Hi, I'd like us to make our own micro hobby servo. Our customers build small foam model aircraft and tiny robots, and they keep asking for a 3.7 g class servo that they can get from us all year. Plan on 500,000 a year on our own lines. Parts should go straight in from the top or the bottom, with nothing to set by hand, and the repair bench must be able to open one without wrecking it. Sales wants a see-through blue case.

It has to fit the usual servo bay: a 20.5 x 9 mm cut-out, with 1.8 mm mounting holes 23.5 mm apart. Stay within 32 mm over the mounting ends, 15 mm below the mounting face and 13.5 mm above it, shaft included. The mass should be 3.7 g without lead and plug. It takes the 20-tooth micro horns that people already own (3.9 mm spline, 1.7 mm thread-forming screw). The lead ends in a JR type plug for 0.64 mm square pins at 2.54 mm pitch, and the plugs must stack on rows 2.54 mm apart.

Power is 4.8 to 6 V from the receiver, 1.8 W at most. We need 0.6 kg cm at stall on 6 V, and 500 degrees a second unloaded even on 4.8 V. The everyday load is 0.2 kg hung 10 mm out on the horn, on and off rather than all day. Travel is 90 degrees each way, with 1.5 ms pulses as the centre and 10 microseconds to a degree. It lives on flying fields: dust and cut grass, no rain, up to 40 °C. If a control surface jams, the servo mustn't cook itself.

## Design

## What the horn asks of a 9 mm wide box

The stall target of 0.6 kg cm is 59 mN m, or 5.9 N at a 10 mm horn. The everyday load is 0.2 x 9.81 x 10 = 20 mN m, a third of that. The supply allows 1.8 W, about 0.3 A at 6 V, so a very small motor has to be geared down a long way.

The bay sets the width. I make the case 20 x 8.5 mm at the mounting face. Draft widens it to 20.18 x 8.68 mm at the lower seam, which leaves 0.16 mm a side in the cut-out. No wheel can then be much more than 6.8 mm across.

## Motor and ratio

I choose a 6 x 10 mm coreless motor of 20 ohm and 1.9 mN m/A. An iron-cored motor of that size has a heavier rotor, and the output feels rotor inertia multiplied by the ratio squared.

With 1 ohm in the bridge, stall current at 6 V is 6 / 21 = 0.29 A. About 0.52 mN m reaches the pinion. Five spur stages of 8:29, 8:31, 8:25, 11:22 and 9:21 give 205:1. At 90 % a stage, the output gets 0.52 x 205 x 0.59 = 63 mN m. Unloaded at 4.8 V the motor turns at about 20,000 rpm, which is 585 degrees a second at the horn.

## Folding five stages into 20 mm

The five centre distances add up to 20.3 mm. The case is only 17.9 mm long inside, so a train with every gear on its own axis doesn't fit. The gears therefore climb back and forth. The first sits on pin A, the second and fourth share pin B, and the third spins loose on the output axis under the output gear. The motor axis is then 11.9 mm from the output.

Laying the motor along the base would need a face gear, whose backlash changes with that gear's end play. An upright motor keeps every mesh a spur mesh on moulded centres.

Largest wheel: 6.84 mm across. The walls are 1.05 mm thick, because our moulding shop fills polycarbonate from 1 mm. They are scooped out round that wheel to about 0.7 mm, a patch whose filling has to be worked out.

## Teeth that carry stall

At stall the last mesh carries 59 / 2.95 = 20 N along the pitch circle. With a 3 mm face, module 0.275 and a form factor of about 0.4, the teeth bend with 20 / (3 x 0.275 x 0.4) = 61 MPa. The two meshes before it have module 0.25 and faces of 1.6 and 0.8 mm, and come out about the same. That is near acetal's strength even before the notch at the root, and everyday load is a third of it.

A brass output gear would be stronger, but would weigh about 1.3 g against 0.22 g. For now the last three meshes stay in acetal. The motor pinion and first gear are nylon, and their centre distance has 0.02 mm extra for swelling in room air.

## One axis for sensor, third gear and output

The potentiometer sits under the output and its shaft is keyed into the output gear, so gear play doesn't come between sensor and horn. The shaft also carries the third gear and the lower end of the output gear. The third gear's pinion leaves room for 1.2 mm.

The last mesh pushes with 22.5 N. The bush takes 22.5 x 3.7 / 9.3 = 9 N of it, 4.1 mm below the gear's underside, which bends the shaft with 37 N mm, or about 215 MPa. A 10 mm horn that pulls the worst way near the shaft's end raises that to about 275 MPa. So I specify hardened stainless steel, and start the flat above that section.

At the top, a 4.2 mm journal runs in a plain bore 1.2 mm long in the cover. The worst side load is about 22 N, or 4 MPa. A 4 x 7 mm ball bearing would leave 0.6 mm of wall in the 8.2 mm tower.

A tab on the output gear meets a moulded block 100 degrees either side of centre. That leaves 10 degrees beyond the driven travel, and stays inside the potentiometer's 210 degrees.

## Closing the case without screws

The case is clear blue polycarbonate in three parts: a gear cover with the ears, a middle case with the deck, and a bottom cover. Long corner screws lose. Even a 1.2 mm screw in a 1.3 mm hole would leave about 0.2 mm of wall to the motor's bore. Instead, four 0.8 mm pegs locate each cover, and two hasps flush with the side walls lock each seam. Gluing or welding would shut out the repair bench. Pry notches and a gap under each hasp's tip let a blade in.

## Making half a million

Case parts, gears and plug housing are injection moulded. Case parts have 0.6 degrees of draft on their walls, and slides form the catches and hasp eyes. Each compound gear has all its teeth in one mould half, so that they run true to the bore, and three gates sunk in wells. Teeth, bores, pin seats and pegs need precision moulds good to 0.01 mm.

Motor, potentiometer, ground steel pins and gold-flashed socket contacts are bought. The pins are a push fit in blind seats, as a pressed pin would craze greased polycarbonate.

## Board, lead and plug

The 0.8 mm board lies under the potentiometer and beside the motor. It carries a small controller, a bridge and a 3.3 V regulator. The controller is to read the motor's current at a small resistor in the bridge's ground line, and hold it to 0.29 A; neither is in the model yet. Three 0.9 mm cores leave through a slot in the end wall, where a tongue on the middle case squeezes them by 0.2 mm. The plug is 2.5 mm thick with centred sockets, so that it stacks.

After a second's stall the controller rests the motor between short pushes, at 35 % duty in the mean. That is 0.57 W in the winding, for an estimated 35 K of warming. Full stall power, three times as much, would overheat the polycarbonate.

## Order of assembly and service

The pins go into the deck. The potentiometer and the motor, with its pinion, are glued in from below. The gears stack from above in order, the output gear is pressed onto its shaft, and the gear cover snaps on. Eight wires are soldered to the board outside the case. The board folds in and the bottom cover shuts. The final tester is to trim the centre and the current limit in the controller, so that nothing is set by hand.

## Check against the brief

- **Bay and holes:** met, 0.16 mm a side at the widest rim; holes 1.8 mm, 23.5 mm apart. The lead goes through the bay first and the servo is tipped in after it.
- **Size:** met; 28.4 of 32 mm over the ears, 13.3 of 15 mm below the mounting face, 11.9 of 13.5 mm above.
- **Mass:** missed. Case 1.9, motor 1.25, potentiometer 0.37, gears 0.4, pins and board about 0.3: 4.2 g against 3.7 g. The budget with 0.35 g for the plug is 4.05 g; the sum is 4.55 g. The thick walls are the cause. The case must come down to 1.38 g, with walls thinner than our shop fills now; how to fill them, and whether the hasps still hold, has to be worked out.
- **Stall torque:** just missed at 40 °C by calculation, otherwise to be tested. With a cold winding 6 V should give 63 mN m against 59, but 88 % a stage in place of 90 % would use up that margin; 4.8 V gives 50. At 40 °C the copper's extra 8 % of resistance leaves 58, so the ratio must rise a little; the speed has room for it. Tooth life at stall is to be tested too, once the teeth have wider faces or a stronger plastic.
- **Speed:** met by calculation, 585 degrees a second at 4.8 V against 500.
- **Power:** to be tested; about 1.75 W at nominal resistance, but a winding 5 % low would pass 1.8 W. So would a nominal one near freezing. The controller must therefore hold the motor's current to 0.29 A: 6 x 0.29 = 1.74 W, and 1.77 W with the board. As 59 mN m at stall takes 0.29 x 59 / 63 = 0.27 A, it is to be tested whether the limit stays between the two.
- **Everyday load:** carried at either voltage, 20 mN m against 50 at 4.8 V. With full drive asked at 11 degrees of error, it stops about 4 degrees short when lifted. The controller must take out that error without hunting in the backlash; to be worked out and tested.
- **Travel:** met, 90 degrees each way.
- **Pulses:** centre and scale are set in the controller; to be tested on samples.
- **Horn and screw:** met; 20 teeth at 3.9 mm, and a 1.35 mm pilot for the 1.7 mm screw.
- **Plug:** 0.64 mm pins and 2.54 mm pitch met; stacked plugs have only 0.04 mm between them, so stacking is to be tested on moulded samples.
- **Jammed surface at 40 °C:** to be tested; about 75 °C expected. Acetal is about a third weaker then, so the pushes must be softer than full stall, by an amount to be worked out.
- **Dust and grass:** close seams stop coarse dirt; there are no seals, and the upper hasps leave openings 0.3 mm high, so fine dust is to be tested.
- **See-through blue:** met; all three case parts are clear blue.
- **Volume and straight assembly:** the processes suit 500,000 a year and parts go in from above or below, but soldering and folding in the board is handwork, so this is missed in part. The motor and potentiometer need stiff terminals in place of their five wires, so that the board goes straight in and a machine solders it; their shape and price have to be worked out with the suppliers.
- **Opening for repair:** provided for; hasp life to be tested.

There is no clutch, so a crash can strip the teeth; sales has yet to say whether spare gears will do or a clutch must be added. Backlash at the horn is estimated at 0.7 degrees with the gears centred, and 1.8 with all their play.

The model that follows still has the heavy case and the five wires, and lacks the current limit. Release waits for these, the ratio and the teeth to be changed.

design.py (build123d, millimetres) builds the pieces and their assembly, and ends with product, the parts list, where each made piece names the folder of its shop programs. Its other words: bodies: what moves as one, the first standing still; joins: how the copies of a body hold; joints: a tree, each at 0 in the pose drawn; stops: copies that meet at the end of a range; couples: gears, screws, belts and cables; cables: drawn only; order: each copy with the way it comes from, and how far; show: about six seconds of the product at work; stands: false if it is held, hung or bolted down; mounted: what a wall, door or bench holds; yearly: how many are made in a year; spec: the ratings, loads, sizes and flows of such a product; drives: what moves each axis; tools: tool points with their payload. Part 1 of 2:

FILE: design.py
"""Sub-micro hobby servo, 3.7 g class: 4.8 to 6 V, 0.6 kg cm, five spur stages of 205:1 in all."""
import math

from build123d import *


# Case frame: Z up the output shaft from the base, X along the case toward the motor, Y across it.

# Case
LENGTH = 20.0  # at the upper seam
WIDTH = 8.5
CORNER_R = 1.0
INSIDE_R = 0.3
EDGE_R = 0.2
WALL = 1.05  # the shop fills polycarbonate from 1 mm; scooped out where a gear needs room
DRAFT = 0.6
LEAD_IN, SMALL_LEAD_IN = 0.15, 0.1
PLAY = 0.1
MID_X = (LENGTH - WIDTH) / 2
LOWER_SEAM = 4.7
UPPER_SEAM = 13.3
ROOF = 17.8
CEILING = ROOF - WALL
DECK_TOP, POT_SEAT, DECK_STEP_D = 11.2, 10.7, 7.8  # the deck steps up over the potentiometer, and runs into walls and columns
TOWER_R, TOWER_TOP, TOWER_EDGE = 4.1, 21.7, 0.5
LOBE_R, LOBE_TOP, LOBE_EDGE = 2.75, 20.4, 0.4
PIN_BOSS_D, PIN_BOSS_TOP = 1.8, 18.8
EAR_T, EAR_W = WALL, 8.4
MOUNT_PITCH, MOUNT_D = 23.5, 1.8  # mounting holes of the 3.7 g servo bay
PEG_INSET = 1.25
PEGS = [(MID_X + i * (LENGTH / 2 - PEG_INSET), j * (WIDTH / 2 - PEG_INSET)) for i in (-1, 1) for j in (-1, 1)]
PEG_D, PEG_L, PEG_SEAT = 0.8, 1.2, 2.9  # the pegs only locate a cover, and are short so that they fill
PEG_PRESS = 0.01  # 14 MPa round a peg
COLUMN_D, UPPER_COLUMN_D, COVER_COLUMN_D, COLUMN_BORE = 2.7, 2.0, 1.6, 0.6
# Two hasps lock each seam. With the wall that it hangs from, one bends 0.4 over its catch (7 N, under 2 % of strain), holds 20 N, and is lifted at its tip by a blade.
HASP_W, EYE_W, EYE_L, HASP_BAR = 2.5, 1.2, 1.2, 1.1
UPPER_HASP_X, UPPER_HASP_L = 6.8, 4.1
LOWER_HASP_X, LOWER_HASP_L, BED_FLOOR, BED_SIDE = 8.3, 3.35, 0.95, 0.8  # the bottom cover's wall steps in behind them
CATCH, CATCH_LAND, CATCH_RAMP, CATCH_PLAY = 0.45, 0.15, 0.7, 0.02
HASP_PLAY, HASP_LEAD_IN, BLADE_GAP = 0.05, 0.3, 0.3
NOTCH_X, NOTCH_W, NOTCH_H, NOTCH_DEPTH = 4.9, 3.0, 1.1, 0.5  # pry notches at the lower seam
UPPER_NOTCH_H = 0.5  # pry notch under the far ear
SLOT_W, SLOT_FLARE, LEAD_PINCH = 2.9, 30, 0.2  # the slot widens inward, so a pull on the lead wedges the tongue
SLEEVE_END, SLEEVE_WALL, SLEEVE_LEAD_IN = 8.4, 1.1, 0.4
RIB_X, LEDGE_X, RIB_Y, RIB_W, RIB_DEPTH = 2.7, -1.0, 3.3, 0.9, 1.1  # ribs over and under the board
KEY_W, KEY_X, KEY_END = 2.0, -2.8, 6.5  # key for the potentiometer

# Gear train from the motor on: module, nominal centres, and (teeth, shift, tip radius) of the pinion and of the wheel
STAGES = [
    (0.2, 3.7, (8, 0.4, 1.06), (29, -0.4, 3.08)),
    (0.2, 3.9, (8, 0.4, 1.06), (31, -0.4, 3.28)),
    (0.25, 4.2, (8, 0.4, 1.33), (25, -0.09, 3.42)),
    (0.25, 4.2, (11, 0.35, 1.71), (22, -0.04, 3.03)),
    (0.275, 4.2, (9, 0.35, 1.6), (21, -0.07, 3.2)),
]
PRESSURE_ANGLE = 25
ROOT_CLEARANCE = 0.1  # modules
CENTRE_PLAY = 0.02  # teeth, bores, pilots, pin seats and pegs need precision moulds, good to 0.01
DAMP_PLAY = 0.02  # more in the first mesh, whose two nylon gears swell in room air
# Contact ratios are 1.27 to 1.35, and about 1.1 with all play taken up and the shafts bent at stall. Backlash at the horn is 0.7 degrees, and 1.8 with that play.
# The last three meshes bend their greased acetal teeth with 20 MPa at the rated torque and 60 at stall, before the round root's notch; as in all this class, a crash can strip them.
CENTRES = [centres + CENTRE_PLAY for _, centres, _, _ in STAGES]
PIN_B_X = CENTRES[2]
PIN_A_X = PIN_B_X + CENTRES[1]
MOTOR_X = PIN_A_X + CENTRES[0] + DAMP_PLAY
# Compound gears: (underside, top of the wheel, top of the pinion); wheels that overlap are twice the end play apart
GEAR_LEVELS = [(11.3, 11.9, 13.8), (12.1, 12.9, 14.1), (13.1, 13.9, 15.8), (14.1, 15.7, 18.9)]
END_PLAY = 0.1
LOBE_CEILING = GEAR_LEVELS[3][2] + END_PLAY
BORE_PLAY, BORE_LEAD_IN = 0.02, 0.2
HUB_D, HUB_H = 1.5, 0.15  # the second gear ends in a thrust hub, on which the fourth runs
GATE_R, GATE_WELL_D, GATE_WELL = 1.6, 0.8, 0.25  # three wells in each gear's underside sink its gates
GATE_ANGLES = (0, 120, 240)
PIN_A_D, PIN_A_FOOT, PIN_A_LENGTH = 0.7, 9.5, 8  # hardened pins, captive between blind seats
PIN_B_D, PIN_B_FOOT, PIN_B_LENGTH = 0.8, 9.95, 10  # at stall its upper end bears on the cover with 26 MPa
PIN_SEAT_PLAY, PIN_END_PLAY = 0.01, 0.05  # a push fit, as a pressed pin would craze greased polycarbonate
BOSS_A_D, BOSS_B_D, BOSS_B_OFFSET, HANGER_D, HANGER_OFFSET = 1.3, 1.8, 0.15, 2.2, 0.45
REST_R, REST_ANGLE = 1.7, 240  # the third gear's rest, open toward the second gear
TIP_GAP = 0.12  # between a wheel and the scoop round it
PIN_ROOT_D, PIN_ROOT_END = 2.6, 8.9
PINION_FOOT, PINION_GRIP, PINION_CAP, PINION_PRESS = GEAR_LEVELS[0][0], 1.1, 0.6, 0.02

# Output gear
OUTPUT_FOOT = GEAR_LEVELS[2][2] + END_PLAY
OUTPUT_FACE = GEAR_LEVELS[3][2] - OUTPUT_FOOT
BEARING_LENGTH = 1.2  # in the tower
TOWER_CEILING = TOWER_TOP - BEARING_LENGTH
SHOULDER_D, SHOULDER_TOP = 4.8, TOWER_CEILING - END_PLAY / 2
JOURNAL_D, JOURNAL_TOP, JOURNAL_PLAY = 4.2, 22.1, 0.05
SPLINE_D, SHAFT_TOP, SHAFT_EDGE = 3.9, 25.2, 0.3
SPLINE_TEETH, SPLINE_ROOT = 20, 3.65  # 20-tooth micro horn spline
HORN_PILOT, HORN_PILOT_DEPTH = 1.35, 4.5  # for a 1.7 mm thread-forming horn screw
KEY_PRESS = 0.02  # on the potentiometer's shaft
TRAVEL, OVERTRAVEL = 90, 10  # driven to each side, and from there to the stop
STOP_TAB_R, STOP_TAB_ANGLE, STOP_R = 2.95, 40, 2.5

# Coreless motor 0610
MOTOR_D, MOTOR_LENGTH, MOTOR_CAP, MOTOR_CAN = 6.0, 10.0, 1.0, 0.3
MOTOR_SHAFT_D, MOTOR_SHAFT_OUT = 0.8, PINION_FOOT + PINION_GRIP - DECK_TOP
KNURL_D, KNURL_ROOT, KNURL_TEETH = 0.86, 0.76, 8
MOTOR_PILOT, MOTOR_STOP = 1.8, 1.5  # its can fits the deck closely over this length, and stops at a ledge this far from its axis
MAGNET_D, WINDING_D, WINDING_T, WINDING_DISC, AIR_GAP = 4.2, 5.1, 0.3, 0.5, 0.3
MOTOR_TAB_Y, MOTOR_TAB_REACH, MOTOR_TAB_Z = 1.7, 3.0, 0.4  # solder lugs on the end cap's side, toward the board
MOTOR_END = DECK_TOP - MOTOR_LENGTH
LUG_T, LUG_W = 0.2, 0.8
GLUE_GAP, PILOT_PLAY = 0.12, 0.02  # on diameter
UNIT_PLAY = 0.02

# Potentiometer
POT_D, POT_DEPTH = 6.2, 2.6
POT_BUSH_D, POT_BUSH = 2.6, 1.1
POT_SHAFT_D, POT_TOP = 1.2, 19.6  # hardened stainless steel, round where it bends most: 215 MPa at stall, 275 with the pull of a 10 mm horn
POT_FLAT, POT_FLAT_FOOT = 0.4, 17.9
COLLAR_D, COLLAR_T = 1.7, 0.3
WIPER_D, WIPER_T = 4.6, 0.9
POT_LUG_X, POT_LUG_PITCH, POT_LUG = 2.0, 1.7, 1.0
POT_END = POT_SEAT - POT_DEPTH

# Control board
BOARD_T, BOARD_W, BOARD_X0, BOARD_X1, BOARD_NOTCH_R = 0.8, 6.3, -3.15, 8.7, 0.95
BOARD_Z = LOWER_SEAM - BOARD_T
LEAD_PADS = [(-0.55, k * 1.27) for k in (-1, 0, 1)]  # signal, supply, ground
POT_PADS = [(-2.15, k * 1.15) for k in (-1, 0, 1)]  # high end, wiper, low end
MOTOR_PADS = [(7.72, k * 1.2) for k in (-1, 1)]
LEAD_HOLE, WIRE_HOLE = 0.6, 0.5  # for the stripped ends
LEAD_D, WIRE_D, MOTOR_WIRE_D = 0.9, 0.5, 0.4

# JR servo plug, three poles at 2.54 mm for 0.64 mm square pins; plugs stack on a header with rows 2.54 mm apart
PLUG_L, PLUG_W, PLUG_H, PLUG_PITCH, PLUG_EDGE = 14.4, 7.9, 2.5, 2.54, 0.4
PLUG_WALL, PLUG_NOSE = 0.45, 0.8
BEVEL, BEVEL_X, BEVEL_RAMP = 0.55, 4.4, 0.6
FINGER_ROOT, FINGER_TIP, FINGER_W = 6.4, 8.4, 1.5
WINDOW_END, WINDOW_W = 10.6, 7.2
CAVITY_W, BARB, BARB_RAMP, BARB_LAND = 1.85, 0.28, 0.6, 0.15
FINGER_DIP = 0.25  # the fingers taper, to lift 0.2 over the lance within 4 % of strain
MOUTH, MOUTH_FLARE = 0.9, 20
CONTACT_W, CONTACT_H, CONTACT_SHEET = 1.4, 1.0, 0.15
CONTACT_PLAY = 0.05  # in the height of a contact's room, at the nose
CONTACT_REAR, CRIMP_L, NECK_H = 2.0, 4.0, 0.6
LANCE_L, LANCE_W, LANCE_H, LANCE_RAMP = 1.0, 1.0, 0.22, 0.8

AXIS_HEIGHT = 11.5
PLUG_AT, PLUG_TURN = (19.8, 1.2, 4.4), (-14.5, 9.5, 45)

UP = (Align.CENTER, Align.CENTER, Align.MIN)
SLOPE = math.tan(math.radians(DRAFT))
SWELL = (UPPER_SEAM - LOWER_SEAM) * SLOPE  # the draft makes the case widest at the lower seam
SIDE = WIDTH / 2 + SWELL
UPPER_HASPS = (UPPER_HASP_X, WIDTH / 2, UPPER_SEAM, UPPER_HASP_L)  # x, the side wall's y, the seam's z, length
LOWER_HASPS = (LOWER_HASP_X, SIDE, LOWER_SEAM, LOWER_HASP_L)
COLUMN_MIDDLE = (LOWER_SEAM + UPPER_SEAM) / 2
SCOOPS = [wheel[2] + TIP_GAP for _, _, _, wheel in STAGES]


def level(z):
    return Plane.XY.offset(z)


def case_outline(z, grow, radius):
    """The case's rounded rectangle at height z, grown by so much a side."""
    with BuildSketch(level(z)) as outline:
        with Locations((MID_X, 0)):
            RectangleRounded(LENGTH + 2 * grow, WIDTH + 2 * grow, radius)
    return outline.sketch


def discs(z, d, places):
    with BuildSketch(level(z)) as circles:
        with Locations(*places):
            Circle(d / 2)
    return circles.sketch


def pads(z, length, width, places):
    with BuildSketch(level(z)) as rectangles:
        with Locations(*places):
            Rectangle(length, width)
    return rectangles.sketch


def polar(r, degrees):
    return r * math.cos(math.radians(degrees)), r * math.sin(math.radians(degrees))


def sector(z, r0, r1, middle, angle):
    """A piece of a ring about the output axis."""
    turns = (middle - angle / 2, middle, middle + angle / 2)
    with BuildSketch(level(z)) as ring:
        with BuildLine():
            inner = ThreePointArc(*(polar(r0, a) for a in turns))
            outer = ThreePointArc(*(polar(r1, a) for a in turns))
            Line(inner @ 0, outer @ 0)
            Line(inner @ 1, outer @ 1)
        make_face()
    return ring.sketch


def spur(z, module, teeth, shift, tip, mate_reach, first_tooth):
    """An involute spur gear's outline, with the middle of a tooth at the angle first_tooth; its mate's tips reach in to mate_reach."""
    alpha = math.radians(PRESSURE_ANGLE)
    base = module * teeth / 2 * math.cos(alpha)
    root = mate_reach - ROOT_CLEARANCE * module
    hollow = root + 0.3 * module  # where the round root begins
    start = max(base, hollow)
    at_pitch = (math.pi / 2 + 2 * shift * math.tan(alpha)) / teeth

    def half(r):
        a = math.acos(base / r)
        return math.degrees(at_pitch + math.tan(alpha) - alpha - math.tan(a) + a)

    radii, step = [start + (tip - start) * (k / 5) ** 1.5 for k in range(6)], 360 / teeth
    with BuildSketch(level(z)) as outline:
        with BuildLine():
            for k in range(teeth):
                middle = first_tooth + k * step
                for side in (-1, 1):
                    Spline(*(polar(r, middle + side * half(r)) for r in radii))
                    if hollow < start:
                        Line(polar(hollow, middle + side * half(start)), polar(start, middle + side * half(start)))
                RadiusArc(polar(tip, middle + half(tip)), polar(tip, middle - half(tip)), tip)
                ThreePointArc(polar(hollow, middle + half(start)), polar(root, middle + step / 2), polar(hollow, middle + step - half(start)))
        make_face()
    return outline.sketch


def wheel_outline(z, stage, gap_at):
    module, _, pinion, wheel = STAGES[stage]
    return spur(z, module, *wheel, CENTRES[stage] - pinion[2], gap_at + 180 / wheel[0])


def pinion_outline(z, stage, tooth_at):
    module, _, pinion, wheel = STAGES[stage]
    return spur(z, module, *pinion, CENTRES[stage] - wheel[2], tooth_at)


def keyed_outline(z, grow):
    """The potentiometer shaft's tip with its flat."""
    with BuildSketch(level(z)) as outline:
        Circle(POT_SHAFT_D / 2 + grow)
        with Locations((POT_FLAT + grow, 0)):
            Rectangle(POT_SHAFT_D, 2 * POT_SHAFT_D, align=(Align.MIN, Align.CENTER), mode=Mode.SUBTRACT)
    return outline.sketch


def slot_outline(z, depth, play):
    """The lead's slot, so deep from the outside of the end wall, less so much play a side."""
    outer = SLOT_W / 2 - play
    inner = outer + depth * math.tan(math.radians(SLOT_FLARE))
    with BuildSketch(level(z)) as outline:
        Polygon((-SIDE, -outer), (depth - SIDE, -inner), (depth - SIDE, inner), (-SIDE, outer), align=None)
    return outline.sketch


def rims(part, z, d):
    """The circular edges of diameter d at height z."""
    return [e for e in part.edges().filter_by(GeomType.CIRCLE) if abs(e.arc_center.Z - z) < 1e-3 and abs(2 * e.radius - d) < 0.02]


def bottom_cover_skin():
    with BuildPart() as skin:
        extrude(case_outline(LOWER_SEAM, SWELL, CORNER_R + SWELL), amount=-LOWER_SEAM, taper=DRAFT)
        fillet(skin.edges().group_by(Axis.Z)[0], EDGE_R)
    return skin.part


def middle_case_skin():
    with BuildPart() as skin:
        extrude(case_outline(LOWER_SEAM, SWELL, CORNER_R + SWELL), amount=UPPER_SEAM - LOWER_SEAM, taper=DRAFT)
    return skin.part


def gear_cover_skin():
    with BuildPart() as skin:
        extrude(case_outline(UPPER_SEAM, 0, CORNER_R), amount=ROOF - UPPER_SEAM, taper=DRAFT)
        fillet(skin.edges().group_by(Axis.Z)[-1], EDGE_R)
        # Tower, lobe over pin B, boss over pin A
        for x, radius, top, edge in ((0, TOWER_R, TOWER_TOP, TOWER_EDGE), (PIN_B_X, LOBE_R, LOBE_TOP, LOBE_EDGE), (PIN_A_X, PIN_BOSS_D / 2, PIN_BOSS_TOP, EDGE_R)):
            with BuildPart() as boss:
                extrude(discs(CEILING, 2 * radius, [(x, 0)]), amount=top - CEILING, taper=DRAFT)
                fillet(boss.edges().group_by(Axis.Z)[-1], edge)
        # Ears
        with BuildPart() as ears:
            with BuildSketch(level(UPPER_SEAM)):
                with Locations((MID_X, 0)):
                    SlotCenterToCenter(LENGTH, EAR_W)
            extrude(amount=EAR_T, taper=DRAFT)
            fillet(ears.edges().group_by(Axis.Z)[-1], EDGE_R)
        # Their roots are rounded along the end walls
        for way in (-1, 1):
            with BuildSketch(Plane.XZ):
                with Locations((MID_X + way * (LENGTH / 2 - EAR_T * SLOPE), UPPER_SEAM + EAR_T)):
                    Rectangle(2 * EDGE_R, 2 * EDGE_R)
                    with Locations((way * EDGE_R, EDGE_R)):
                        Circle(EDGE_R, mode=Mode.SUBTRACT)
            extrude(amount=WIDTH / 2 - CORNER_R, both=True)
    return skin.part


def room(z, grow, depth):
    """The hollow of a case part from its rim at z, with a rounded floor."""
    with BuildPart() as hollow:
        extrude(case_outline(z, grow - WALL, INSIDE_R), amount=depth, taper=DRAFT)
        fillet(hollow.edges().group_by(Axis.Z)[-1 if depth > 0 else 0], EDGE_R)
    return hollow.part


def pegs(z, way):
    """A cover's four pegs, from its rim at z."""
    with BuildPart() as pins:
        extrude(discs(z, PEG_D, PEGS), amount=way * PEG_L)
        chamfer(pins.edges().group_by(Axis.Z)[-1 if way > 0 else 0], LEAD_IN)
    return pins.part


def hasp_eye(x, side, seam, length):
    """The opening of the hasp on the +Y wall."""
    with BuildPart() as eye:
        with Locations((x, side - WALL - HASP_PLAY, seam - length + HASP_BAR)):
            Box(EYE_W, 2 * WALL, EYE_L, align=(Align.CENTER, Align.MIN, Align.MIN))
    return eye.part


def hasps(x, side, seam, length):
    """Two hasps that hang from a rim, flush with the side walls."""
    with BuildPart() as straps:
        extrude(pads(seam, HASP_W, WALL, [(x, side - WALL / 2)]), amount=-length, taper=DRAFT)
        chamfer(straps.edges().group_by(Axis.Z)[0].sort_by(Axis.Y)[:3], HASP_LEAD_IN)
        add(hasp_eye(x, side, seam, length), mode=Mode.SUBTRACT)
        mirror(about=Plane.XZ)
    return straps.part


def hasp_bed(x, side, seam, length):
    """The slot for a hasp in the +Y wall; a ramped catch stands in it."""
    floor, catch = side - WALL - HASP_PLAY, seam - length + HASP_BAR + CATCH_PLAY
    with BuildPart() as bed:
        with Locations((x, floor, seam)):
            Box(HASP_W + 2 * PLAY, 2 * WALL, length + BLADE_GAP, align=(Align.CENTER, Align.MIN, Align.MAX))
        with BuildSketch(Plane.YZ.offset(x)):
            Polygon((floor, catch), (floor + CATCH, catch), (floor + CATCH, catch + CATCH_LAND), (floor, catch + CATCH_LAND + CATCH_RAMP), align=None)
        extrude(amount=EYE_W / 2 - HASP_PLAY, both=True, mode=Mode.SUBTRACT)
    return bed.part


def hasp_beds(*place):
    with BuildPart() as beds:
        add(hasp_bed(*place))
        mirror(about=Plane.XZ)
    return beds.part


def make_bottom_cover():
    depth = LOWER_SEAM - WALL
    with BuildPart() as cover:
        add(bottom_cover_skin())
        add(room(LOWER_SEAM, SWELL, -depth), mode=Mode.SUBTRACT)
        # Corner columns with the pegs that locate it on the middle case
        extrude(discs(WALL, COVER_COLUMN_D, PEGS), amount=depth, taper=DRAFT)
        add(pegs(LOWER_SEAM, 1))
        # Ledges under the board; those at the motor end back the hasps' beds, and rise as stops for the board's end
        extrude(pads(WALL, RIB_W, RIB_DEPTH, [(LEDGE_X, j * RIB_Y) for j in (-1, 1)]), amount=BOARD_Z - PLAY - WALL, taper=DRAFT)
        bed_floor, bed_end = SIDE - WALL - HASP_PLAY, LOWER_HASP_X + HASP_W / 2 + PLAY + BED_SIDE
        for x, top in ((2 * LOWER_HASP_X - bed_end, BOARD_Z - PLAY), (BOARD_X1 + PLAY, BOARD_Z + BOARD_T / 2)):
            extrude(pads(top, bed_end - x, 2 * BED_FLOOR, [((x + bed_end) / 2, j * bed_floor) for j in (-1, 1)]), amount=WALL - top, taper=-DRAFT)
        # Room for the motor's end
        extrude(discs(WALL, MOTOR_D + 2 * PLAY, [(MOTOR_X, 0)]), amount=depth, taper=-DRAFT, mode=Mode.SUBTRACT)
        # Slot for the lead, and beds for the middle case's hasps
        extrude(slot_outline(WALL, WALL + PLAY, 0), amount=depth, taper=-DRAFT, mode=Mode.SUBTRACT)
        add(hasp_beds(*LOWER_HASPS), mode=Mode.SUBTRACT)
    return cover.part


def make_middle_case():
    soffit = DECK_TOP - WALL
    height, sleeve = soffit - LOWER_SEAM, soffit - SLEEVE_END
    pot, motor, pin_a, pin_b = (0, 0), (MOTOR_X, 0), (PIN_A_X, 0), (PIN_B_X, 0)
    with BuildPart() as case:
        add(middle_case_skin())
        add(room(LOWER_SEAM, SWELL, height), mode=Mode.SUBTRACT)
        add(room(UPPER_SEAM, 0, DECK_TOP - UPPER_SEAM), mode=Mode.SUBTRACT)
        extrude(pads(DECK_TOP, HASP_W + 2 * PLAY, WIDTH, [(UPPER_HASP_X, 0)]), amount=EDGE_R, mode=Mode.SUBTRACT)  # the deck runs out flat into the hasps' slots
        # Corner columns, the deck's step over the potentiometer, and the ledge that stops the motor
        extrude(discs(soffit, COLUMN_D, PEGS), amount=-height, taper=DRAFT)
        extrude(discs(DECK_TOP, UPPER_COLUMN_D, PEGS), amount=UPPER_SEAM - DECK_TOP, taper=DRAFT)
        extrude(discs(DECK_TOP, DECK_STEP_D, [pot]), amount=POT_SEAT + WALL - DECK_TOP, taper=DRAFT)
        extrude(pads(DECK_TOP, MOTOR_D / 2, WIDTH - WALL, [(MOTOR_X + MOTOR_STOP + MOTOR_D / 4, 0)]), amount=WALL, taper=DRAFT)
        # Sleeves for the potentiometer and the motor, webbed to the corners
        for place, d, way in ((pot, POT_D, -1), (motor, MOTOR_D, 1)):
            extrude(discs(soffit, d + 2 * SLEEVE_WALL, [place]), amount=-sleeve, taper=DRAFT)
            extrude(pads(soffit, WIDTH - WALL, WIDTH - WALL, [(place[0] + way * WALL, 0)]), amount=-sleeve, taper=DRAFT)
        add(middle_case_skin(), mode=Mode.INTERSECT)
        # Scoops round the second and the third wheel
        for place, n in ((pin_b, 1), (pot, 2)):
            floor = GEAR_LEVELS[n][0] - 2 * END_PLAY
            extrude(discs(floor, 2 * SCOOPS[n], [place]), amount=UPPER_SEAM - floor, taper=-DRAFT, mode=Mode.SUBTRACT)
        # Ribs that hold the board down
        extrude(pads(soffit, RIB_W, RIB_DEPTH, [(RIB_X, j * RIB_Y) for j in (-1, 1)]), amount=-height, taper=DRAFT)
        # Roots of the gear pins, and the rests of the first, second and third gear; the second's is set aside to clear the first
        extrude(discs(soffit, PIN_ROOT_D, [pin_a, pin_b]), amount=PIN_ROOT_END - soffit, taper=DRAFT)
        extrude(discs(DECK_TOP, BOSS_A_D, [pin_a]), amount=GEAR_LEVELS[0][0] - DECK_TOP)
        extrude(discs(DECK_TOP, BOSS_B_D, [(PIN_B_X - BOSS_B_OFFSET, 0)]), amount=GEAR_LEVELS[1][0] - DECK_TOP)
        extrude(sector(DECK_TOP, REST_R, REST_R + WALL, 180, REST_ANGLE), amount=GEAR_LEVELS[2][0] - DECK_TOP, dir=(0, 0, 1))
        # Seats, each with room for glue, a close pilot in the deck, a lead-in, and a free way past the columns
        for place, d, floor, pilot, top in ((pot, POT_D, POT_SEAT, POT_BUSH_D, POT_SEAT + WALL), (motor, MOTOR_D, DECK_TOP - MOTOR_PILOT, MOTOR_D, DECK_TOP)):
            bore = d + GLUE_GAP
            extrude(discs(SLEEVE_END, bore, [place]), amount=floor - SLEEVE_END, mode=Mode.SUBTRACT)
            extrude(discs(floor, pilot + PILOT_PLAY, [place]), amount=top - floor, mode=Mode.SUBTRACT)
            extrude(discs(SLEEVE_END, bore + PLAY, [place]), amount=LOWER_SEAM - SLEEVE_END, taper=-DRAFT, mode=Mode.SUBTRACT)
            with Locations((*place, SLEEVE_END)):
                Cone((bore + PLAY) / 2, bore / 2, SLEEVE_LEAD_IN, align=UP, mode=Mode.SUBTRACT)
        chamfer(rims(case, POT_SEAT, POT_BUSH_D + PILOT_PLAY), SMALL_LEAD_IN)
        # Key that clocks the potentiometer by its flat
        extrude(pads(POT_SEAT, WALL, KEY_W, [(KEY_X - WALL / 2, 0)]), amount=KEY_END - POT_SEAT, taper=DRAFT)
        # Blind seats for the gear pins
        for place, d, foot, gear in ((pin_a, PIN_A_D, PIN_A_FOOT, 0), (pin_b, PIN_B_D, PIN_B_FOOT, 1)):
            mouth = GEAR_LEVELS[gear][0]
            extrude(discs(foot, d + PIN_SEAT_PLAY, [place]), amount=mouth - foot, mode=Mode.SUBTRACT)
            chamfer(rims(case, mouth, d + PIN_SEAT_PLAY), SMALL_LEAD_IN)
        # The columns are cored from both ends, each end with a seat for a peg
        for rim, way in ((LOWER_SEAM, 1), (UPPER_SEAM, -1)):
            extrude(discs(rim, PEG_D - PEG_PRESS, PEGS), amount=way * PEG_SEAT, mode=Mode.SUBTRACT)
            extrude(discs(COLUMN_MIDDLE, COLUMN_BORE, PEGS), amount=rim + way * PEG_SEAT - COLUMN_MIDDLE, taper=-DRAFT, mode=Mode.SUBTRACT)
            chamfer(rims(case, rim, PEG_D - PEG_PRESS), SMALL_LEAD_IN)
        # Pry notches
        with BuildSketch(Plane.YZ.offset(NOTCH_X)):
            Polygon((SIDE - NOTCH_DEPTH, LOWER_SEAM), (SIDE, LOWER_SEAM), (SIDE, LOWER_SEAM + NOTCH_H), align=None)
            mirror(about=Plane.YZ)
        extrude(amount=NOTCH_W / 2, both=True, mode=Mode.SUBTRACT)
        extrude(pads(UPPER_SEAM, 2 * NOTCH_DEPTH, NOTCH_W, [(MID_X + LENGTH / 2, 0)]), amount=-UPPER_NOTCH_H, taper=DRAFT, mode=Mode.SUBTRACT)
        # Beds for the gear cover's hasps, hasps for the bottom cover, and the tongue that pinches the lead in its slot
        add(hasp_beds(*UPPER_HASPS), mode=Mode.SUBTRACT)
        add(hasps(*LOWER_HASPS))
        extrude(slot_outline(LOWER_SEAM, WALL, PLAY / 2), amount=WALL + LEAD_D - LEAD_PINCH - LOWER_SEAM, taper=DRAFT)
    return case.part


def make_gear_cover():
    output, pin_a, pin_b = (0, 0), (PIN_A_X, 0), (PIN_B_X, 0)
    with BuildPart() as cover:
        add(gear_cover_skin())
        extrude(discs(UPPER_SEAM, MOUNT_D, [(MID_X + i * MOUNT_PITCH / 2, 0) for i in (-1, 1)]), amount=EAR_T, mode=Mode.SUBTRACT)
        # Room for the gears, and corner columns with the pegs that locate it on the middle case
        add(room(UPPER_SEAM, 0, CEILING - UPPER_SEAM), mode=Mode.SUBTRACT)
        extrude(discs(CEILING, COVER_COLUMN_D, PEGS), amount=UPPER_SEAM - CEILING, taper=DRAFT)
        add(pegs(UPPER_SEAM, -1))
        for radius, top in ((SCOOPS[2], GEAR_LEVELS[2][1] + 2 * END_PLAY), (SCOOPS[4], LOBE_CEILING), (TOWER_R - WALL, TOWER_CEILING)):
            extrude(discs(top, 2 * radius, [output]), amount=UPPER_SEAM - top, taper=-DRAFT, mode=Mode.SUBTRACT)
        extrude(discs(CEILING, 2 * (LOBE_R - WALL), [pin_b]), amount=LOBE_CEILING - CEILING, taper=DRAFT, mode=Mode.SUBTRACT)
        # Plain bearing of the output gear
        extrude(discs(TOWER_CEILING, JOURNAL_D + JOURNAL_PLAY, [output]), amount=BEARING_LENGTH, mode=Mode.SUBTRACT)
        chamfer(rims(cover, TOWER_CEILING, JOURNAL_D + JOURNAL_PLAY), LEAD_IN)
        # One block is both end stops, and backs the seat of pin B
        block = 2 * (180 - TRAVEL - OVERTRAVEL) - STOP_TAB_ANGLE
        extrude(sector(LOBE_CEILING, STOP_R, TOWER_R - WALL / 2, 0, block), amount=TOWER_CEILING - LOBE_CEILING, dir=(0, 0, 1))
        # Boss that holds the first gear down, set aside to clear the fourth, and the seats of both pins
        hanger = GEAR_LEVELS[0][2] + END_PLAY
        extrude(discs(hanger, HANGER_D, [(PIN_A_X + HANGER_OFFSET, 0)]), amount=CEILING - hanger)
        for place, d, mouth, end in ((pin_a, PIN_A_D, hanger, PIN_A_FOOT + PIN_A_LENGTH), (pin_b, PIN_B_D, LOBE_CEILING, PIN_B_FOOT + PIN_B_LENGTH)):
            extrude(discs(mouth, d + PIN_SEAT_PLAY, [place]), amount=end + PIN_END_PLAY - mouth, mode=Mode.SUBTRACT)
            chamfer(rims(cover, mouth, d + PIN_SEAT_PLAY), SMALL_LEAD_IN)
        add(hasps(*UPPER_HASPS))
    return cover.part


def gate_wells():
    return extrude(discs(0, GATE_WELL_D, [polar(GATE_R, a) for a in GATE_ANGLES]), amount=GATE_WELL, taper=10, mode=Mode.PRIVATE)


def compound_gear(n, shaft_d, gap_at, tooth_at, hub=0):
    """The wheel of stage n under the pinion of the next stage, standing on z = 0."""
    foot, wheel_top, top = GEAR_LEVELS[n]
    with BuildPart() as gear:
        extrude(wheel_outline(0, n, gap_at), amount=wheel_top - foot, dir=(0, 0, 1))
        extrude(pinion_outline(wheel_top - foot, n + 1, tooth_at), amount=top - hub - wheel_top, dir=(0, 0, 1))
        if hub:
            extrude(discs(top - foot, HUB_D, [(0, 0)]), amount=-hub)
        Cylinder((shaft_d + BORE_PLAY) / 2, top - foot, align=UP, mode=Mode.SUBTRACT)
        chamfer(rims(gear, 0, shaft_d + BORE_PLAY), BORE_LEAD_IN)
        add(gate_wells(), mode=Mode.SUBTRACT)
    return gear.part


def make_first_gear():
    return compound_gear(0, PIN_A_D, 0, 180)


def make_second_gear():
    return compound_gear(1, PIN_B_D, 0, 180, HUB_H)


def make_third_gear():
    return compound_gear(2, POT_SHAFT_D, 0, 0)


def make_fourth_gear():
    return compound_gear(3, PIN_B_D, 180, 180)


def make_output_gear():
    shoulder, journal, top = (z - OUTPUT_FOOT for z in (SHOULDER_TOP, JOURNAL_TOP, SHAFT_TOP))
    step = 180 / SPLINE_TEETH
    with BuildPart() as gear:
        extrude(wheel_outline(0, 4, 0), amount=OUTPUT_FACE, dir=(0, 0, 1))
        extrude(discs(OUTPUT_FACE, SHOULDER_D, [(0, 0)]), amount=shoulder - OUTPUT_FACE)
        extrude(sector(OUTPUT_FACE, JOURNAL_D / 2, STOP_TAB_R, 180, STOP_TAB_ANGLE), amount=shoulder - PLAY - OUTPUT_FACE, dir=(0, 0, 1))
        extrude(discs(shoulder, JOURNAL_D, [(0, 0)]), amount=journal - shoulder)
        chamfer(rims(gear, journal, JOURNAL_D), SMALL_LEAD_IN)
        # Horn spline with its lead-in
        with BuildPart() as spline:
            with BuildSketch(level(journal)):
                with BuildLine():
                    flank = (SPLINE_D + SPLINE_ROOT) / 4
                    for k in range(2 * SPLINE_TEETH):
                        crest = (SPLINE_D, SPLINE_ROOT)[k % 2] / 2
                        ThreePointArc(polar(flank, (k - 0.5) * step), polar(crest, k * step), polar(flank, (k + 0.5) * step))
                make_face()
            extrude(amount=top - journal, dir=(0, 0, 1))
            with Locations((0, 0, journal)):
                Cone(SPLINE_D / 2 - SHAFT_EDGE + top - journal, SPLINE_D / 2 - SHAFT_EDGE, top - journal, align=UP, mode=Mode.INTERSECT)
        extrude(discs(top, HORN_PILOT, [(0, 0)]), amount=-HORN_PILOT_DEPTH, mode=Mode.SUBTRACT)
        chamfer(rims(gear, top, HORN_PILOT), LEAD_IN)
        # Bore for the potentiometer's shaft: round behind the teeth and keyed above; its floor stands on the shaft's tip
        Cylinder((POT_SHAFT_D - KEY_PRESS) / 2, POT_FLAT_FOOT + PLAY - OUTPUT_FOOT, align=UP, mode=Mode.SUBTRACT)
        extrude(keyed_outline(0, -KEY_PRESS / 2), amount=POT_TOP - OUTPUT_FOOT, mode=Mode.SUBTRACT)
        chamfer(rims(gear, 0, POT_SHAFT_D - KEY_PRESS), BORE_LEAD_IN)
        add(gate_wells(), mode=Mode.SUBTRACT)
    return gear.part


def make_motor_pinion():
    """Pressed onto the motor's knurled shaft until its cap meets the shaft's tip."""
    bore = MOTOR_SHAFT_D - PINION_PRESS
    with BuildPart() as pinion:
        extrude(pinion_outline(0, 0, 0), amount=PINION_GRIP + PINION_CAP, dir=(0, 0, 1))
        Cylinder(bore / 2, PINION_GRIP, align=UP, mode=Mode.SUBTRACT)
        chamfer(rims(pinion, 0, bore), SMALL_LEAD_IN)
    return pinion.part


def make_control_board():
    with BuildPart() as board:
        with BuildSketch():
            with Locations(((BOARD_X0 + BOARD_X1) / 2, 0)):
                Rectangle(BOARD_X1 - BOARD_X0, BOARD_W)
            with Locations(*PEGS[:2]):
                Circle(BOARD_NOTCH_R, mode=Mode.SUBTRACT)
            with Locations(*LEAD_PADS):
                Circle(LEAD_HOLE / 2, mode=Mode.SUBTRACT)
            with Locations(*MOTOR_PADS, *POT_PADS):
                Circle(WIRE_HOLE / 2, mode=Mode.SUBTRACT)
        extrude(amount=BOARD_T)
    return board.part


def make_motor_can():
    """Steel can, and the fixed magnet inside the winding; z = 0 is the front face."""
    length = MOTOR_LENGTH - MOTOR_CAP
    with BuildPart() as can:
        extrude(discs(0, MOTOR_D, [(0, 0)]), amount=-length)
        chamfer(rims(can, 0, MOTOR_D), EDGE_R)
        extrude(discs(-MOTOR_CAN, MOTOR_D - 2 * MOTOR_CAN, [(0, 0)]), amount=-length, mode=Mode.SUBTRACT)
        extrude(discs(-MOTOR_CAN, MAGNET_D, [(0, 0)]), amount=MOTOR_CAN + WINDING_DISC + 2 * AIR_GAP - length)
        extrude(discs(0, MOTOR_SHAFT_D + UNIT_PLAY, [(0, 0)]), amount=-MOTOR_LENGTH, mode=Mode.SUBTRACT)
    return can.part


def make_motor_cap():
    """Brush carrier with two solder lugs."""
    with BuildPart() as cap:
        extrude(discs(-MOTOR_LENGTH, MOTOR_D, [(0, 0)]), amount=MOTOR_CAP)
        extrude(pads(MOTOR_TAB_Z - MOTOR_LENGTH, MOTOR_TAB_REACH, LUG_W, [(-MOTOR_TAB_REACH / 2, j * MOTOR_TAB_Y) for j in (-1, 1)]), amount=LUG_T / 2, both=True)
    return cap.part


def make_motor_rotor():
    """Shaft and bell winding."""
    rear = MOTOR_CAP - MOTOR_LENGTH
    disc = rear + AIR_GAP
    with BuildPart() as rotor:
        extrude(discs(disc, WINDING_D, [(0, 0)]), amount=-disc - MOTOR_CAN - AIR_GAP)
        extrude(discs(disc + WINDING_DISC, WINDING_D - 2 * WINDING_T, [(0, 0)]), amount=MOTOR_LENGTH, mode=Mode.SUBTRACT)
        extrude(discs(rear + UNIT_PLAY, MOTOR_SHAFT_D, [(0, 0)]), amount=MOTOR_SHAFT_OUT - rear - UNIT_PLAY)
        chamfer(rims(rotor, MOTOR_SHAFT_OUT, MOTOR_SHAFT_D), LEAD_IN)
        # Straight knurl under the pinion
        with BuildSketch(level(PINION_FOOT - DECK_TOP)):
            Polygon(*(polar((KNURL_D, KNURL_ROOT)[k % 2] / 2, k * 180 / KNURL_TEETH) for k in range(2 * KNURL_TEETH)), align=None)
        extrude(amount=PINION_GRIP - LEAD_IN)
    return rotor.part


def make_pot_body():
    """Housing with its bush, key flat and three solder lugs; z = 0 is the face under the deck."""
    with BuildPart() as body:
        extrude(discs(0, POT_D, [(0, 0)]), amount=-POT_DEPTH)
        chamfer(rims(body, 0, POT_D), EDGE_R)
        extrude(pads(0, POT_D, POT_D, [(KEY_X + PILOT_PLAY - POT_D / 2, 0)]), amount=-POT_DEPTH, mode=Mode.SUBTRACT)
        extrude(discs(0, POT_BUSH_D, [(0, 0)]), amount=POT_BUSH)
        extrude(discs(-POT_DEPTH / 2, WIPER_D + 2 * PLAY, [(0, 0)]), amount=WIPER_T / 2 + UNIT_PLAY, both=True, mode=Mode.SUBTRACT)
        extrude(discs(-POT_DEPTH, POT_SHAFT_D + UNIT_PLAY, [(0, 0)]), amount=POT_DEPTH + POT_BUSH, mode=Mode.SUBTRACT)
        extrude(pads(-POT_DEPTH, LUG_T, LUG_W, [(POT_LUG_X, j * POT_LUG_PITCH) for j in (-1, 0, 1)]), amount=-POT_LUG)
    return body.part


def make_pot_shaft():
    """Steel shaft with the wiper's carrier, a collar that passes a push on the horn to the bush, and a flat for the output gear."""
    flat, top = POT_FLAT_FOOT - POT_SEAT, POT_TOP - POT_SEAT
    with BuildPart() as shaft:
        extrude(discs(-POT_DEPTH, POT_SHAFT_D, [(0, 0)]), amount=POT_DEPTH + flat)
        extrude(discs(-POT_DEPTH / 2, WIPER_D, [(0, 0)]), amount=WIPER_T / 2, both=True)
        extrude(discs(POT_BUSH + UNIT_PLAY / 2, COLLAR_D, [(0, 0)]), amount=COLLAR_T)
        extrude(keyed_outline(flat, 0), amount=top - flat)
        chamfer(shaft.edges().group_by(Axis.Z)[-1], LEAD_IN)
    return shaft.part


def make_gear_pin(d, length):
    with BuildPart() as pin:
        Cylinder(d / 2, length, align=UP)
        chamfer(pin.edges().filter_by(GeomType.CIRCLE), SMALL_LEAD_IN)
    return pin.part


POLES = [k * PLUG_PITCH for k in (-1, 0, 1)]  # ground, supply, signal
SOCKET_Z = PLUG_H / 2
CAVITY_FLOOR = SOCKET_Z - CONTACT_H / 2  # where a contact lies, in line with its mouth
BARB_Z = PLUG_H - PLUG_WALL - BARB


def plug_cavities():
    """Rooms of the three contacts; their roof drops toward each finger's tip as a barb."""
    floor, roof = BARB_Z - CONTACT_H - CONTACT_PLAY - (PLUG_L - PLUG_NOSE) * SLOPE, PLUG_H - PLUG_WALL
    with BuildPart() as rooms:
        with BuildPart(mode=Mode.PRIVATE) as room:
            with BuildSketch(Plane.YZ):
                with Locations((0, (floor + roof) / 2)):
                    Rectangle(CAVITY_W, roof - floor)
            extrude(amount=PLUG_L - PLUG_NOSE, taper=DRAFT)
            with BuildSketch(Plane.XZ):
                Polygon((FINGER_TIP - BARB_LAND - BARB_RAMP, roof), (FINGER_TIP - BARB_LAND, BARB_Z), (PLUG_L, BARB_Z), (PLUG_L, PLUG_H), align=None)
            extrude(amount=CAVITY_W, both=True, mode=Mode.SUBTRACT)
        with Locations(*((0, y) for y in POLES)):
            add(room.part)
    return rooms.part


def plug_window():
    """The window, and the slits that free the three latch fingers."""
    with BuildPart() as window:
        with BuildSketch(level(PLUG_H)):
            with Locations(((FINGER_ROOT + WINDOW_END) / 2, 0)):
                Rectangle(WINDOW_END - FINGER_ROOT, WINDOW_W)
            with Locations(*(((FINGER_ROOT + FINGER_TIP) / 2, y) for y in POLES)):
                Rectangle(FINGER_TIP - FINGER_ROOT, FINGER_W, mode=Mode.SUBTRACT)
        extrude(amount=-PLUG_WALL - BARB)
        with BuildSketch(Plane.XZ):
            Polygon((FINGER_ROOT, PLUG_H), (FINGER_TIP, PLUG_H - FINGER_DIP), (FINGER_TIP, PLUG_H), align=None)
        extrude(amount=WINDOW_W / 2, both=True)
    return window.part


def plug_mouths():
    """Flared ways in for the three pins."""
    with BuildPart() as mouths:
        with BuildSketch(Plane.YZ.offset(PLUG_L - PLUG_NOSE)):
            with Locations(*((y, SOCKET_Z) for y in POLES)):
                Rectangle(MOUTH, MOUTH)
        extrude(amount=PLUG_NOSE, taper=-MOUTH_FLARE)
    return mouths.part


def make_plug_housing():
    """X runs from the wire end to the nose, z = 0 is the underside."""
    with BuildPart() as housing:
        with BuildSketch():
            with Locations((PLUG_L / 2, 0)):
                RectangleRounded(PLUG_L, PLUG_W, PLUG_EDGE)
        extrude(amount=PLUG_H)
        # The two bevels that key a JR plug, which run out in a ramp
        for y in (-PLUG_W / 2, PLUG_W / 2):
            for x, size in ((BEVEL_X, PLAY), (BEVEL_X + BEVEL_RAMP, BEVEL), (PLUG_L, BEVEL)):
                with BuildSketch(Plane.YZ.offset(x)):
                    with Locations((y, 0)):
                        RegularPolygon(size, 4)
            loft(ruled=True, mode=Mode.SUBTRACT)
        for hollow in (plug_cavities, plug_window, plug_mouths):
            add(hollow(), mode=Mode.SUBTRACT)
    return housing.part


def make_socket_contact():
    """Crimp barrel, open neck, and the socket box with its lance; z = 0 is its underside."""
    box, front, neck = FINGER_TIP + PLAY, PLUG_L - PLUG_NOSE - PLAY, CONTACT_REAR + CRIMP_L
    barrel, inside = LEAD_D + 2 * CONTACT_SHEET, CONTACT_W - 2 * CONTACT_SHEET
    with BuildPart() as contact:
        with BuildSketch(Plane.XZ):
            Polygon((CONTACT_REAR, 0), (front, 0), (front, CONTACT_H), (box, CONTACT_H), (box, NECK_H), (neck, NECK_H), (neck, barrel), (CONTACT_REAR, barrel), align=None)
        extrude(amount=CONTACT_W / 2, both=True)
        with BuildSketch(Plane.XZ):
            Polygon((box, CONTACT_H), (box + LANCE_L + LANCE_RAMP, CONTACT_H), (box + LANCE_L, CONTACT_H + LANCE_H), (box, CONTACT_H + LANCE_H), align=None)
        extrude(amount=LANCE_W / 2, both=True)
        with BuildSketch(Plane.YZ.offset(CONTACT_REAR)):
            with Locations((0, barrel / 2)):
                Circle(LEAD_D / 2)
        extrude(amount=CRIMP_L / 2, mode=Mode.SUBTRACT)
        with BuildSketch(Plane.YZ.offset(front)):
            with Locations((0, CONTACT_H / 2)):
                Rectangle(inside, CONTACT_H - 2 * CONTACT_SHEET)
        extrude(amount=neck - front, mode=Mode.SUBTRACT)
    return contact.part


SERVO = Location(Plane(origin=(0, 0, AXIS_HEIGHT), x_dir=(0, 1, 0), z_dir=(1, 0, 0)))
PLUG = Location(PLUG_AT, PLUG_TURN)


def world(x, y, z):
    """A point of the case frame in the product's frame."""
    return [round(z, 3), round(x, 3), round(y + AXIS_HEIGHT, 3)]


def on_axis(x, z, turn=0):
    return SERVO * Location((x, 0, z), (0, 0, turn))

if __name__ == "__main__":
    bottom_cover, middle_case, gear_cover = make_bottom_cover(), make_middle_case(), make_gear_cover()
    first_gear, second_gear, third_gear, fourth_gear = make_first_gear(), make_second_gear(), make_third_gear(), make_fourth_gear()
    output_gear, motor_pinion, control_board = make_output_gear(), make_motor_pinion(), make_control_board()
    motor_can, motor_cap, motor_rotor = make_motor_can(), make_motor_cap(), make_motor_rotor()
    pot_body, pot_shaft = make_pot_body(), make_pot_shaft()
    pin_a, pin_b = make_gear_pin(PIN_A_D, PIN_A_LENGTH), make_gear_pin(PIN_B_D, PIN_B_LENGTH)
    plug_housing, socket_contact = make_plug_housing(), make_socket_contact()
    assembly = Compound(children=[
        SERVO * middle_case,  # Middle case-1
        SERVO * gear_cover,  # Gear cover-1
        SERVO * bottom_cover,  # Bottom cover-1
        on_axis(PIN_A_X, PIN_A_FOOT) * pin_a,  # Pin A-1
        on_axis(PIN_B_X, PIN_B_FOOT) * pin_b,  # Pin B-1
        on_axis(MOTOR_X, DECK_TOP) * motor_can,  # Motor can-1
        on_axis(MOTOR_X, DECK_TOP) * motor_cap,  # Motor end cap-1
        on_axis(MOTOR_X, DECK_TOP) * motor_rotor,  # Motor rotor-1
        on_axis(MOTOR_X, PINION_FOOT, 180) * motor_pinion,  # Motor pinion-1
        on_axis(PIN_A_X, GEAR_LEVELS[0][0]) * first_gear,  # First gear-1
        on_axis(PIN_B_X, GEAR_LEVELS[1][0]) * second_gear,  # Second gear-1
        on_axis(0, GEAR_LEVELS[2][0]) * third_gear,  # Third gear-1
        on_axis(PIN_B_X, GEAR_LEVELS[3][0]) * fourth_gear,  # Fourth gear-1
        on_axis(0, OUTPUT_FOOT) * output_gear,  # Output gear-1
        on_axis(0, POT_SEAT) * pot_body,  # Potentiometer body-1
        on_axis(0, POT_SEAT) * pot_shaft,  # Potentiometer shaft-1
        on_axis(0, BOARD_Z) * control_board,  # Control board-1
        PLUG * plug_housing,  # Plug housing-1
        *[PLUG * Location((0, y, CAVITY_FLOOR)) * socket_contact for y in POLES],  # Socket contact
    ])

# The lead's middle core in the case frame, and the side on which its brown core lies: out of the slot, twice round the body, on to the plug
TO_TOP, TO_BASE, UPPER = (0, 0, 1), (0, 0, -1), (0, 1, 0)
LEAD_PATH = [
    # Out of the slot, back along the base and under the case
    ((-3.3, 0, 1.4), UPPER), ((-4.5, 0, 1.35), UPPER), ((-5.5, -0.2, 0.8), UPPER), ((-5.7, -0.5, -0.3), (0, 1, -0.2)), ((-5.1, -0.8, -1.1), (0, 1, -0.3)),
    ((-3.9, -1.2, -1.2), (0, 1, -0.2)), ((0, -2.5, -0.8), UPPER), ((4, -4.0, -0.8), (0, 1, -0.4)), ((7.5, -5.2, 0.5), (0, 0.4, -1)), ((11, -5.0, 2.4), TO_BASE),
    # First turn
    ((14.2, -4.9, 3.3), TO_BASE), ((16.0, -4.5, 3.5), TO_BASE), ((16.5, -2.6, 3.6), TO_BASE), ((16.6, 2.6, 3.7), TO_BASE), ((16.1, 4.6, 3.7), TO_BASE),
    ((14.0, 5.0, 3.6), TO_BASE), ((10, 4.9, 3.2), TO_BASE), ((3, 4.9, 2.8), TO_BASE), ((-2.6, 4.9, 2.9), TO_BASE), ((-4.5, 4.4, 3.0), TO_BASE),
    ((-4.9, 2.6, 3.0), TO_BASE), ((-4.9, -2.6, 3.0), TO_BASE), ((-4.5, -4.5, 3.1), TO_BASE), ((-2.6, -4.9, 3.4), TO_BASE),
    # Half a twist under the case, and the second turn, across the first
    ((1.5, -5.5, 4.3), (0, -0.7, -0.7)), ((6, -5.8, 5.7), (0, -1, 0)), ((10.5, -5.5, 7.2), (0, -0.7, 0.7)), ((14.2, -5.0, 8.3), TO_TOP), ((16.0, -4.5, 8.7), TO_TOP),
    ((16.5, -2.6, 8.7), TO_TOP), ((16.6, 2.4, 7.9), TO_TOP), ((16.1, 4.6, 7.2), TO_TOP), ((13.8, 5.7, 6.4), (0, -0.3, 1)), ((9.5, 5.9, 4.9), TO_TOP),
    ((5.8, 5.9, 3.4), TO_TOP), ((2.3, 5.9, 1.9), TO_TOP), ((-1.0, 6.0, 1.1), (0, 0.2, 1)), ((-4.3, 6.0, 1.9), (-0.4, 0.3, 1)), ((-6.3, 4.3, 3.0), (-0.7, 0.2, 0.7)),
    # Down the output end and under the ear to the plug
    ((-6.7, 1.5, 3.8), (-1, 0.1, 0.4)), ((-6.5, -0.8, 5.0), (-1, 0.4, 0)), ((-5.9, -3.0, 7.7), (-1, 0.3, 0)), ((-4.7, -4.9, 10.7), (-1, 0.1, 0)),
    ((-2.9, -5.3, 13.7), (-1, 0, 0)), ((-0.8, -5.4, 16.4), (-1, 0, 0)),
]
# The inner wires are long enough to be soldered to the board 8 mm outside the case, and lie in loops once it is in
POT_LOOPS = [
    [(-1.4, -1.4, 6.3), (1.0, -1.9, 6.8), (4.5, -2.4, 5.8), (6.1, -1.1, 6.3), (5.9, 0.8, 7.0), (4.3, 1.8, 7.5)],
    [(-1.4, -0.1, 6.3), (1.4, -0.5, 7.0), (4.7, -2.8, 6.5), (7.1, -2.5, 6.6), (7.9, -0.5, 7.1), (6.4, 1.1, 7.8), (2.8, 0.1, 7.6)],
    [(-1.3, 1.4, 6.4), (1.2, 2.0, 6.8), (3.2, 2.3, 6.4), (5.6, 2.9, 7.0), (7.4, 1.9, 7.7), (7.6, -0.3, 8.1), (6.6, -1.5, 8.2), (4.1, -1.8, 7.7)],
]
MOTOR_LOOPS = [
    [(7.2, -1.4, 2.6), (4.4, -2.3, 1.5), (3.0, -0.7, 1.4), (3.8, 1.2, 1.4), (5.8, 1.9, 1.5)],
    [(7.2, 1.4, 2.5), (5.5, 1.1, 1.6), (4.8, 0.1, 1.4), (5.0, -1.2, 1.4), (6.0, -1.9, 1.4)],
]


def cable(d, colour, points, first, last):
    """A smooth run through points of the product's frame; it leaves along first and arrives along last."""
    spots = [Vector(p) for p in points]
    ways = [Vector(first), *((b - a).normalized() + (c - b).normalized() for a, b, c in zip(spots, spots[1:], spots[2:])), Vector(last)]
    return {"d": d, "finish": colour + " plastic", "through": [["case", [round(v, 2) for v in p], [round(v, 3) for v in w.normalized()]] for p, w in zip(spots, ways)]}


def lead_core(k, colour):
    """Core k of the ribbon: 1 brown, 0 red, -1 orange."""
    middle = [Vector(world(*p)) for p, _ in LEAD_PATH]
    points = [world(*LEAD_PADS[k + 1], BOARD_Z)]
    for i, (_, (x, y, z)) in enumerate(LEAD_PATH):
        along = (middle[min(i + 1, len(middle) - 1)] - middle[max(i - 1, 0)]).normalized()
        across = Vector(z, x, y)
        points.append(middle[i] + (across - along * across.dot(along)).normalized() * k * LEAD_D)
    ends = [(PLUG * Location((x, POLES[1 - k], CAVITY_FLOOR + CONTACT_SHEET + LEAD_D / 2))).position for x in (0, CONTACT_REAR + CRIMP_L / 2)]
    return cable(LEAD_D, colour, points + ends, DOWN, ends[1] - ends[0])


def wire(d, colour, points, first, last):
    return cable(d, colour, [world(*p) for p in points], first, last)


def hinge(name, body, x, **more):
    return {"name": name, "type": "hinge", "on": "case", "moves": body, "at": world(x, 0, CEILING), "axis": OUT, **more}


OUT, DOWN, ALONG, BACK = [1, 0, 0], [-1, 0, 0], [0, 1, 0], [0, -1, 0]
POT_LUGS = [(POT_LUG_X + LUG_T / 2, k * POT_LUG_PITCH, POT_END - POT_LUG / 2) for k in (1, 0, -1)]
MOTOR_LUGS = [(MOTOR_X - MOTOR_TAB_REACH, k * MOTOR_TAB_Y, MOTOR_END + MOTOR_TAB_Z) for k in (1, -1)]
PLUG_BACK = [round(v, 4) for v in (PLUG * Location((-1, 0, 0))).position - PLUG.position]
BLUE = "clear #00b0ff plastic"
MOTOR = "coreless DC motor 0610, 6 x 10 mm, 4.8 to 6 V, 20 ohm, 1.9 mN m/A, knurled 0.8 mm shaft"
POT = "servo potentiometer 5 kilohm, 6.2 mm, 210 degrees, 1.2 mm hardened stainless shaft"
TRAIN = [("rotor", "Motor pinion-1"), ("first gear", "First gear-1"), ("second gear", "Second gear-1"), ("third gear", "Third gear-1"), ("fourth gear", "Fourth gear-1"), ("output", "Output gear-1")]

product = {
    "name": "Sub-micro hobby servo, 3.7 g",
    "yearly": 500000,
    "pieces": {
        "Middle case": {"folder": "middle_case", "material": "PC", "finish": BLUE},
        "Gear cover": {"folder": "gear_cover", "material": "PC", "finish": BLUE},
        "Bottom cover": {"folder": "bottom_cover", "material": "PC", "finish": BLUE},
        "Motor pinion": {"folder": "motor_pinion", "material": "PA6", "finish": "white plastic"},
        "First gear": {"folder": "first_gear", "material": "PA6", "finish": "white plastic"},
        "Second gear": {"folder": "second_gear", "material": "acetal (POM)", "finish": "white plastic"},
        "Third gear": {"folder": "third_gear", "material": "acetal (POM)", "finish": "white plastic"},
        "Fourth gear": {"folder": "fourth_gear", "material": "acetal (POM)", "finish": "white plastic"},
        "Output gear": {"folder": "output_gear", "material": "acetal (POM)", "finish": "white plastic"},
        "Control board": {"folder": "control_board", "material": "FR4", "finish": "green plastic"},
        "Plug housing": {"folder": "plug_housing", "material": "PA6", "finish": "#34343c plastic"},
        "Pin A": {"bought": f"hardened and ground steel pin {PIN_A_D} x {PIN_A_LENGTH}", "material": "bearing steel 100Cr6", "finish": "steel"},
        "Pin B": {"bought": f"hardened and ground steel pin {PIN_B_D} x {PIN_B_LENGTH}", "material": "bearing steel 100Cr6", "finish": "steel"},
        "Motor can": {"bought": MOTOR, "material": "steel", "finish": "nickel", "grams": 1.0},
        "Motor end cap": {"bought": MOTOR, "material": "PA6", "finish": "black plastic", "grams": 0.05},
        "Motor rotor": {"bought": MOTOR, "material": "steel", "finish": "copper", "grams": 0.2},
        "Potentiometer body": {"bought": POT, "material": "PBT-GF30", "finish": "black plastic", "grams": 0.2},
        "Potentiometer shaft": {"bought": POT, "material": "stainless steel 420", "finish": "steel", "grams": 0.17},
        "Socket contact": {"bought": "crimp socket contact for 0.64 mm square pins, 2.54 mm pitch, gold flash, 3 A", "material": "phosphor bronze", "finish": "gold", "grams": 0.06},
    },
    "bodies": {
        "case": ["Middle case-1"],
        "output": ["Output gear-1", "Potentiometer shaft-1"],
        "fourth gear": ["Fourth gear-1"],
        "third gear": ["Third gear-1"],
        "second gear": ["Second gear-1"],
        "first gear": ["First gear-1"],
        "rotor": ["Motor rotor-1", "Motor pinion-1"],
    },
    "joins": [
        ["Gear cover-1", "Middle case-1", "snap"],  # two hasps and four pegs to each cover
        ["Bottom cover-1", "Middle case-1", "snap"],
        ["Motor can-1", "Middle case-1", "glue"],  # epoxy, as for the potentiometer
        ["Potentiometer body-1", "Middle case-1", "glue"],
        ["Motor pinion-1", "Motor rotor-1", "press"],
        ["Output gear-1", "Potentiometer shaft-1", "press"],  # on the round and the flat, between the shaft's tip and the tower
        *[[f"Socket contact-{n}", "Plug housing-1", "snap"] for n in (1, 2, 3)],
    ],
    "joints": [
        hinge("output", "output", 0, range=[-TRAVEL, TRAVEL]),
        hinge("fourth gear", "fourth gear", PIN_B_X),
        hinge("third gear", "third gear", 0),
        hinge("second gear", "second gear", PIN_B_X),
        hinge("first gear", "first gear", PIN_A_X),
        hinge("rotor", "rotor", MOTOR_X),
    ],
    "stops": [{"joint": "output", "at": way * (TRAVEL + OVERTRAVEL), "between": ["Output gear-1", "Gear cover-1"]} for way in (-1, 1)],
    "couples": [{"follows": TRAIN[n][0], "drive": TRAIN[n + 1][0], "ratio": -STAGES[n][3][0] / STAGES[n][2][0], "between": [TRAIN[n][1], TRAIN[n + 1][1]]} for n in (4, 3, 2, 1, 0)],
    # Stalled at 6 V: 0.29 A, 0.52 mN m x 205 x 0.9 a stage, 63 mN m (50 at 4.8 V). Unloaded at 4.8 V: 20000 rpm / 205, 585 degrees a second.
    # Rated is a third of stall, for intermittent duty; the other two thirds speed the load up.
    "drives": [{"joint": "output", "by": ["Motor can-1", "Motor rotor-1"], "rated": 0.02, "peak": 0.059, "speed": 500, "brake": False}],
    "tools": [{"on": "Output gear-1", "at": world(10, 0, SHAFT_TOP), "payload_kg": 0.2}],  # the load hangs 10 mm out on the user's horn, which is left off
    # Supply: 4.8 to 6 V from the receiver on the red core, back on the brown one; 40 mA running, 0.3 A at stall, cores and contacts good for 1 A.
    # Logic rail: 3.3 V, 5 mA, from regulator U3 on the board; it feeds controller U1, the potentiometer and the logic of bridge U2.
    # Command: pulses on the orange core, through R1 to U1, whose pull-up holds an open line still; 1.5 ms is the centre, and 10 microseconds are a degree.
    # Motor: bridge U2 (1 ohm, 1.7 A peak), by the red and the blue wire. Potentiometer: red and yellow to its ends, black from its wiper to U1's analog input.
    # Senses, seen from the horn: plus on the motor's red wire turns it clockwise and the output the other way; a longer pulse turns the output clockwise, toward the track's red end.
    # There is no brake, fan, fuse or stop button. U1 keeps the output off its stops, and after a second's stall rests the motor between short pushes, at 35 % of duty in the mean: 0.57 W, which warms the case by 35 K.
    # The three cores are one flat ribbon, crimped in the contacts; all wires are soldered at their other ends
    "cables": [
        lead_core(1, "#8a3c34"),
        lead_core(0, "#f0382c"),
        lead_core(-1, "#ff8428"),
        *[wire(MOTOR_WIRE_D, colour, [(*pad, BOARD_Z), *loop, lug], DOWN, ALONG) for colour, pad, loop, lug in zip(("red", "blue"), MOTOR_PADS, MOTOR_LOOPS, MOTOR_LUGS)],
        *[wire(WIRE_D, colour, [(*pad, LOWER_SEAM), *loop, lug], OUT, BACK) for colour, pad, loop, lug in zip(("red", "black", "yellow"), POT_PADS, POT_LOOPS, POT_LUGS)],
    ],
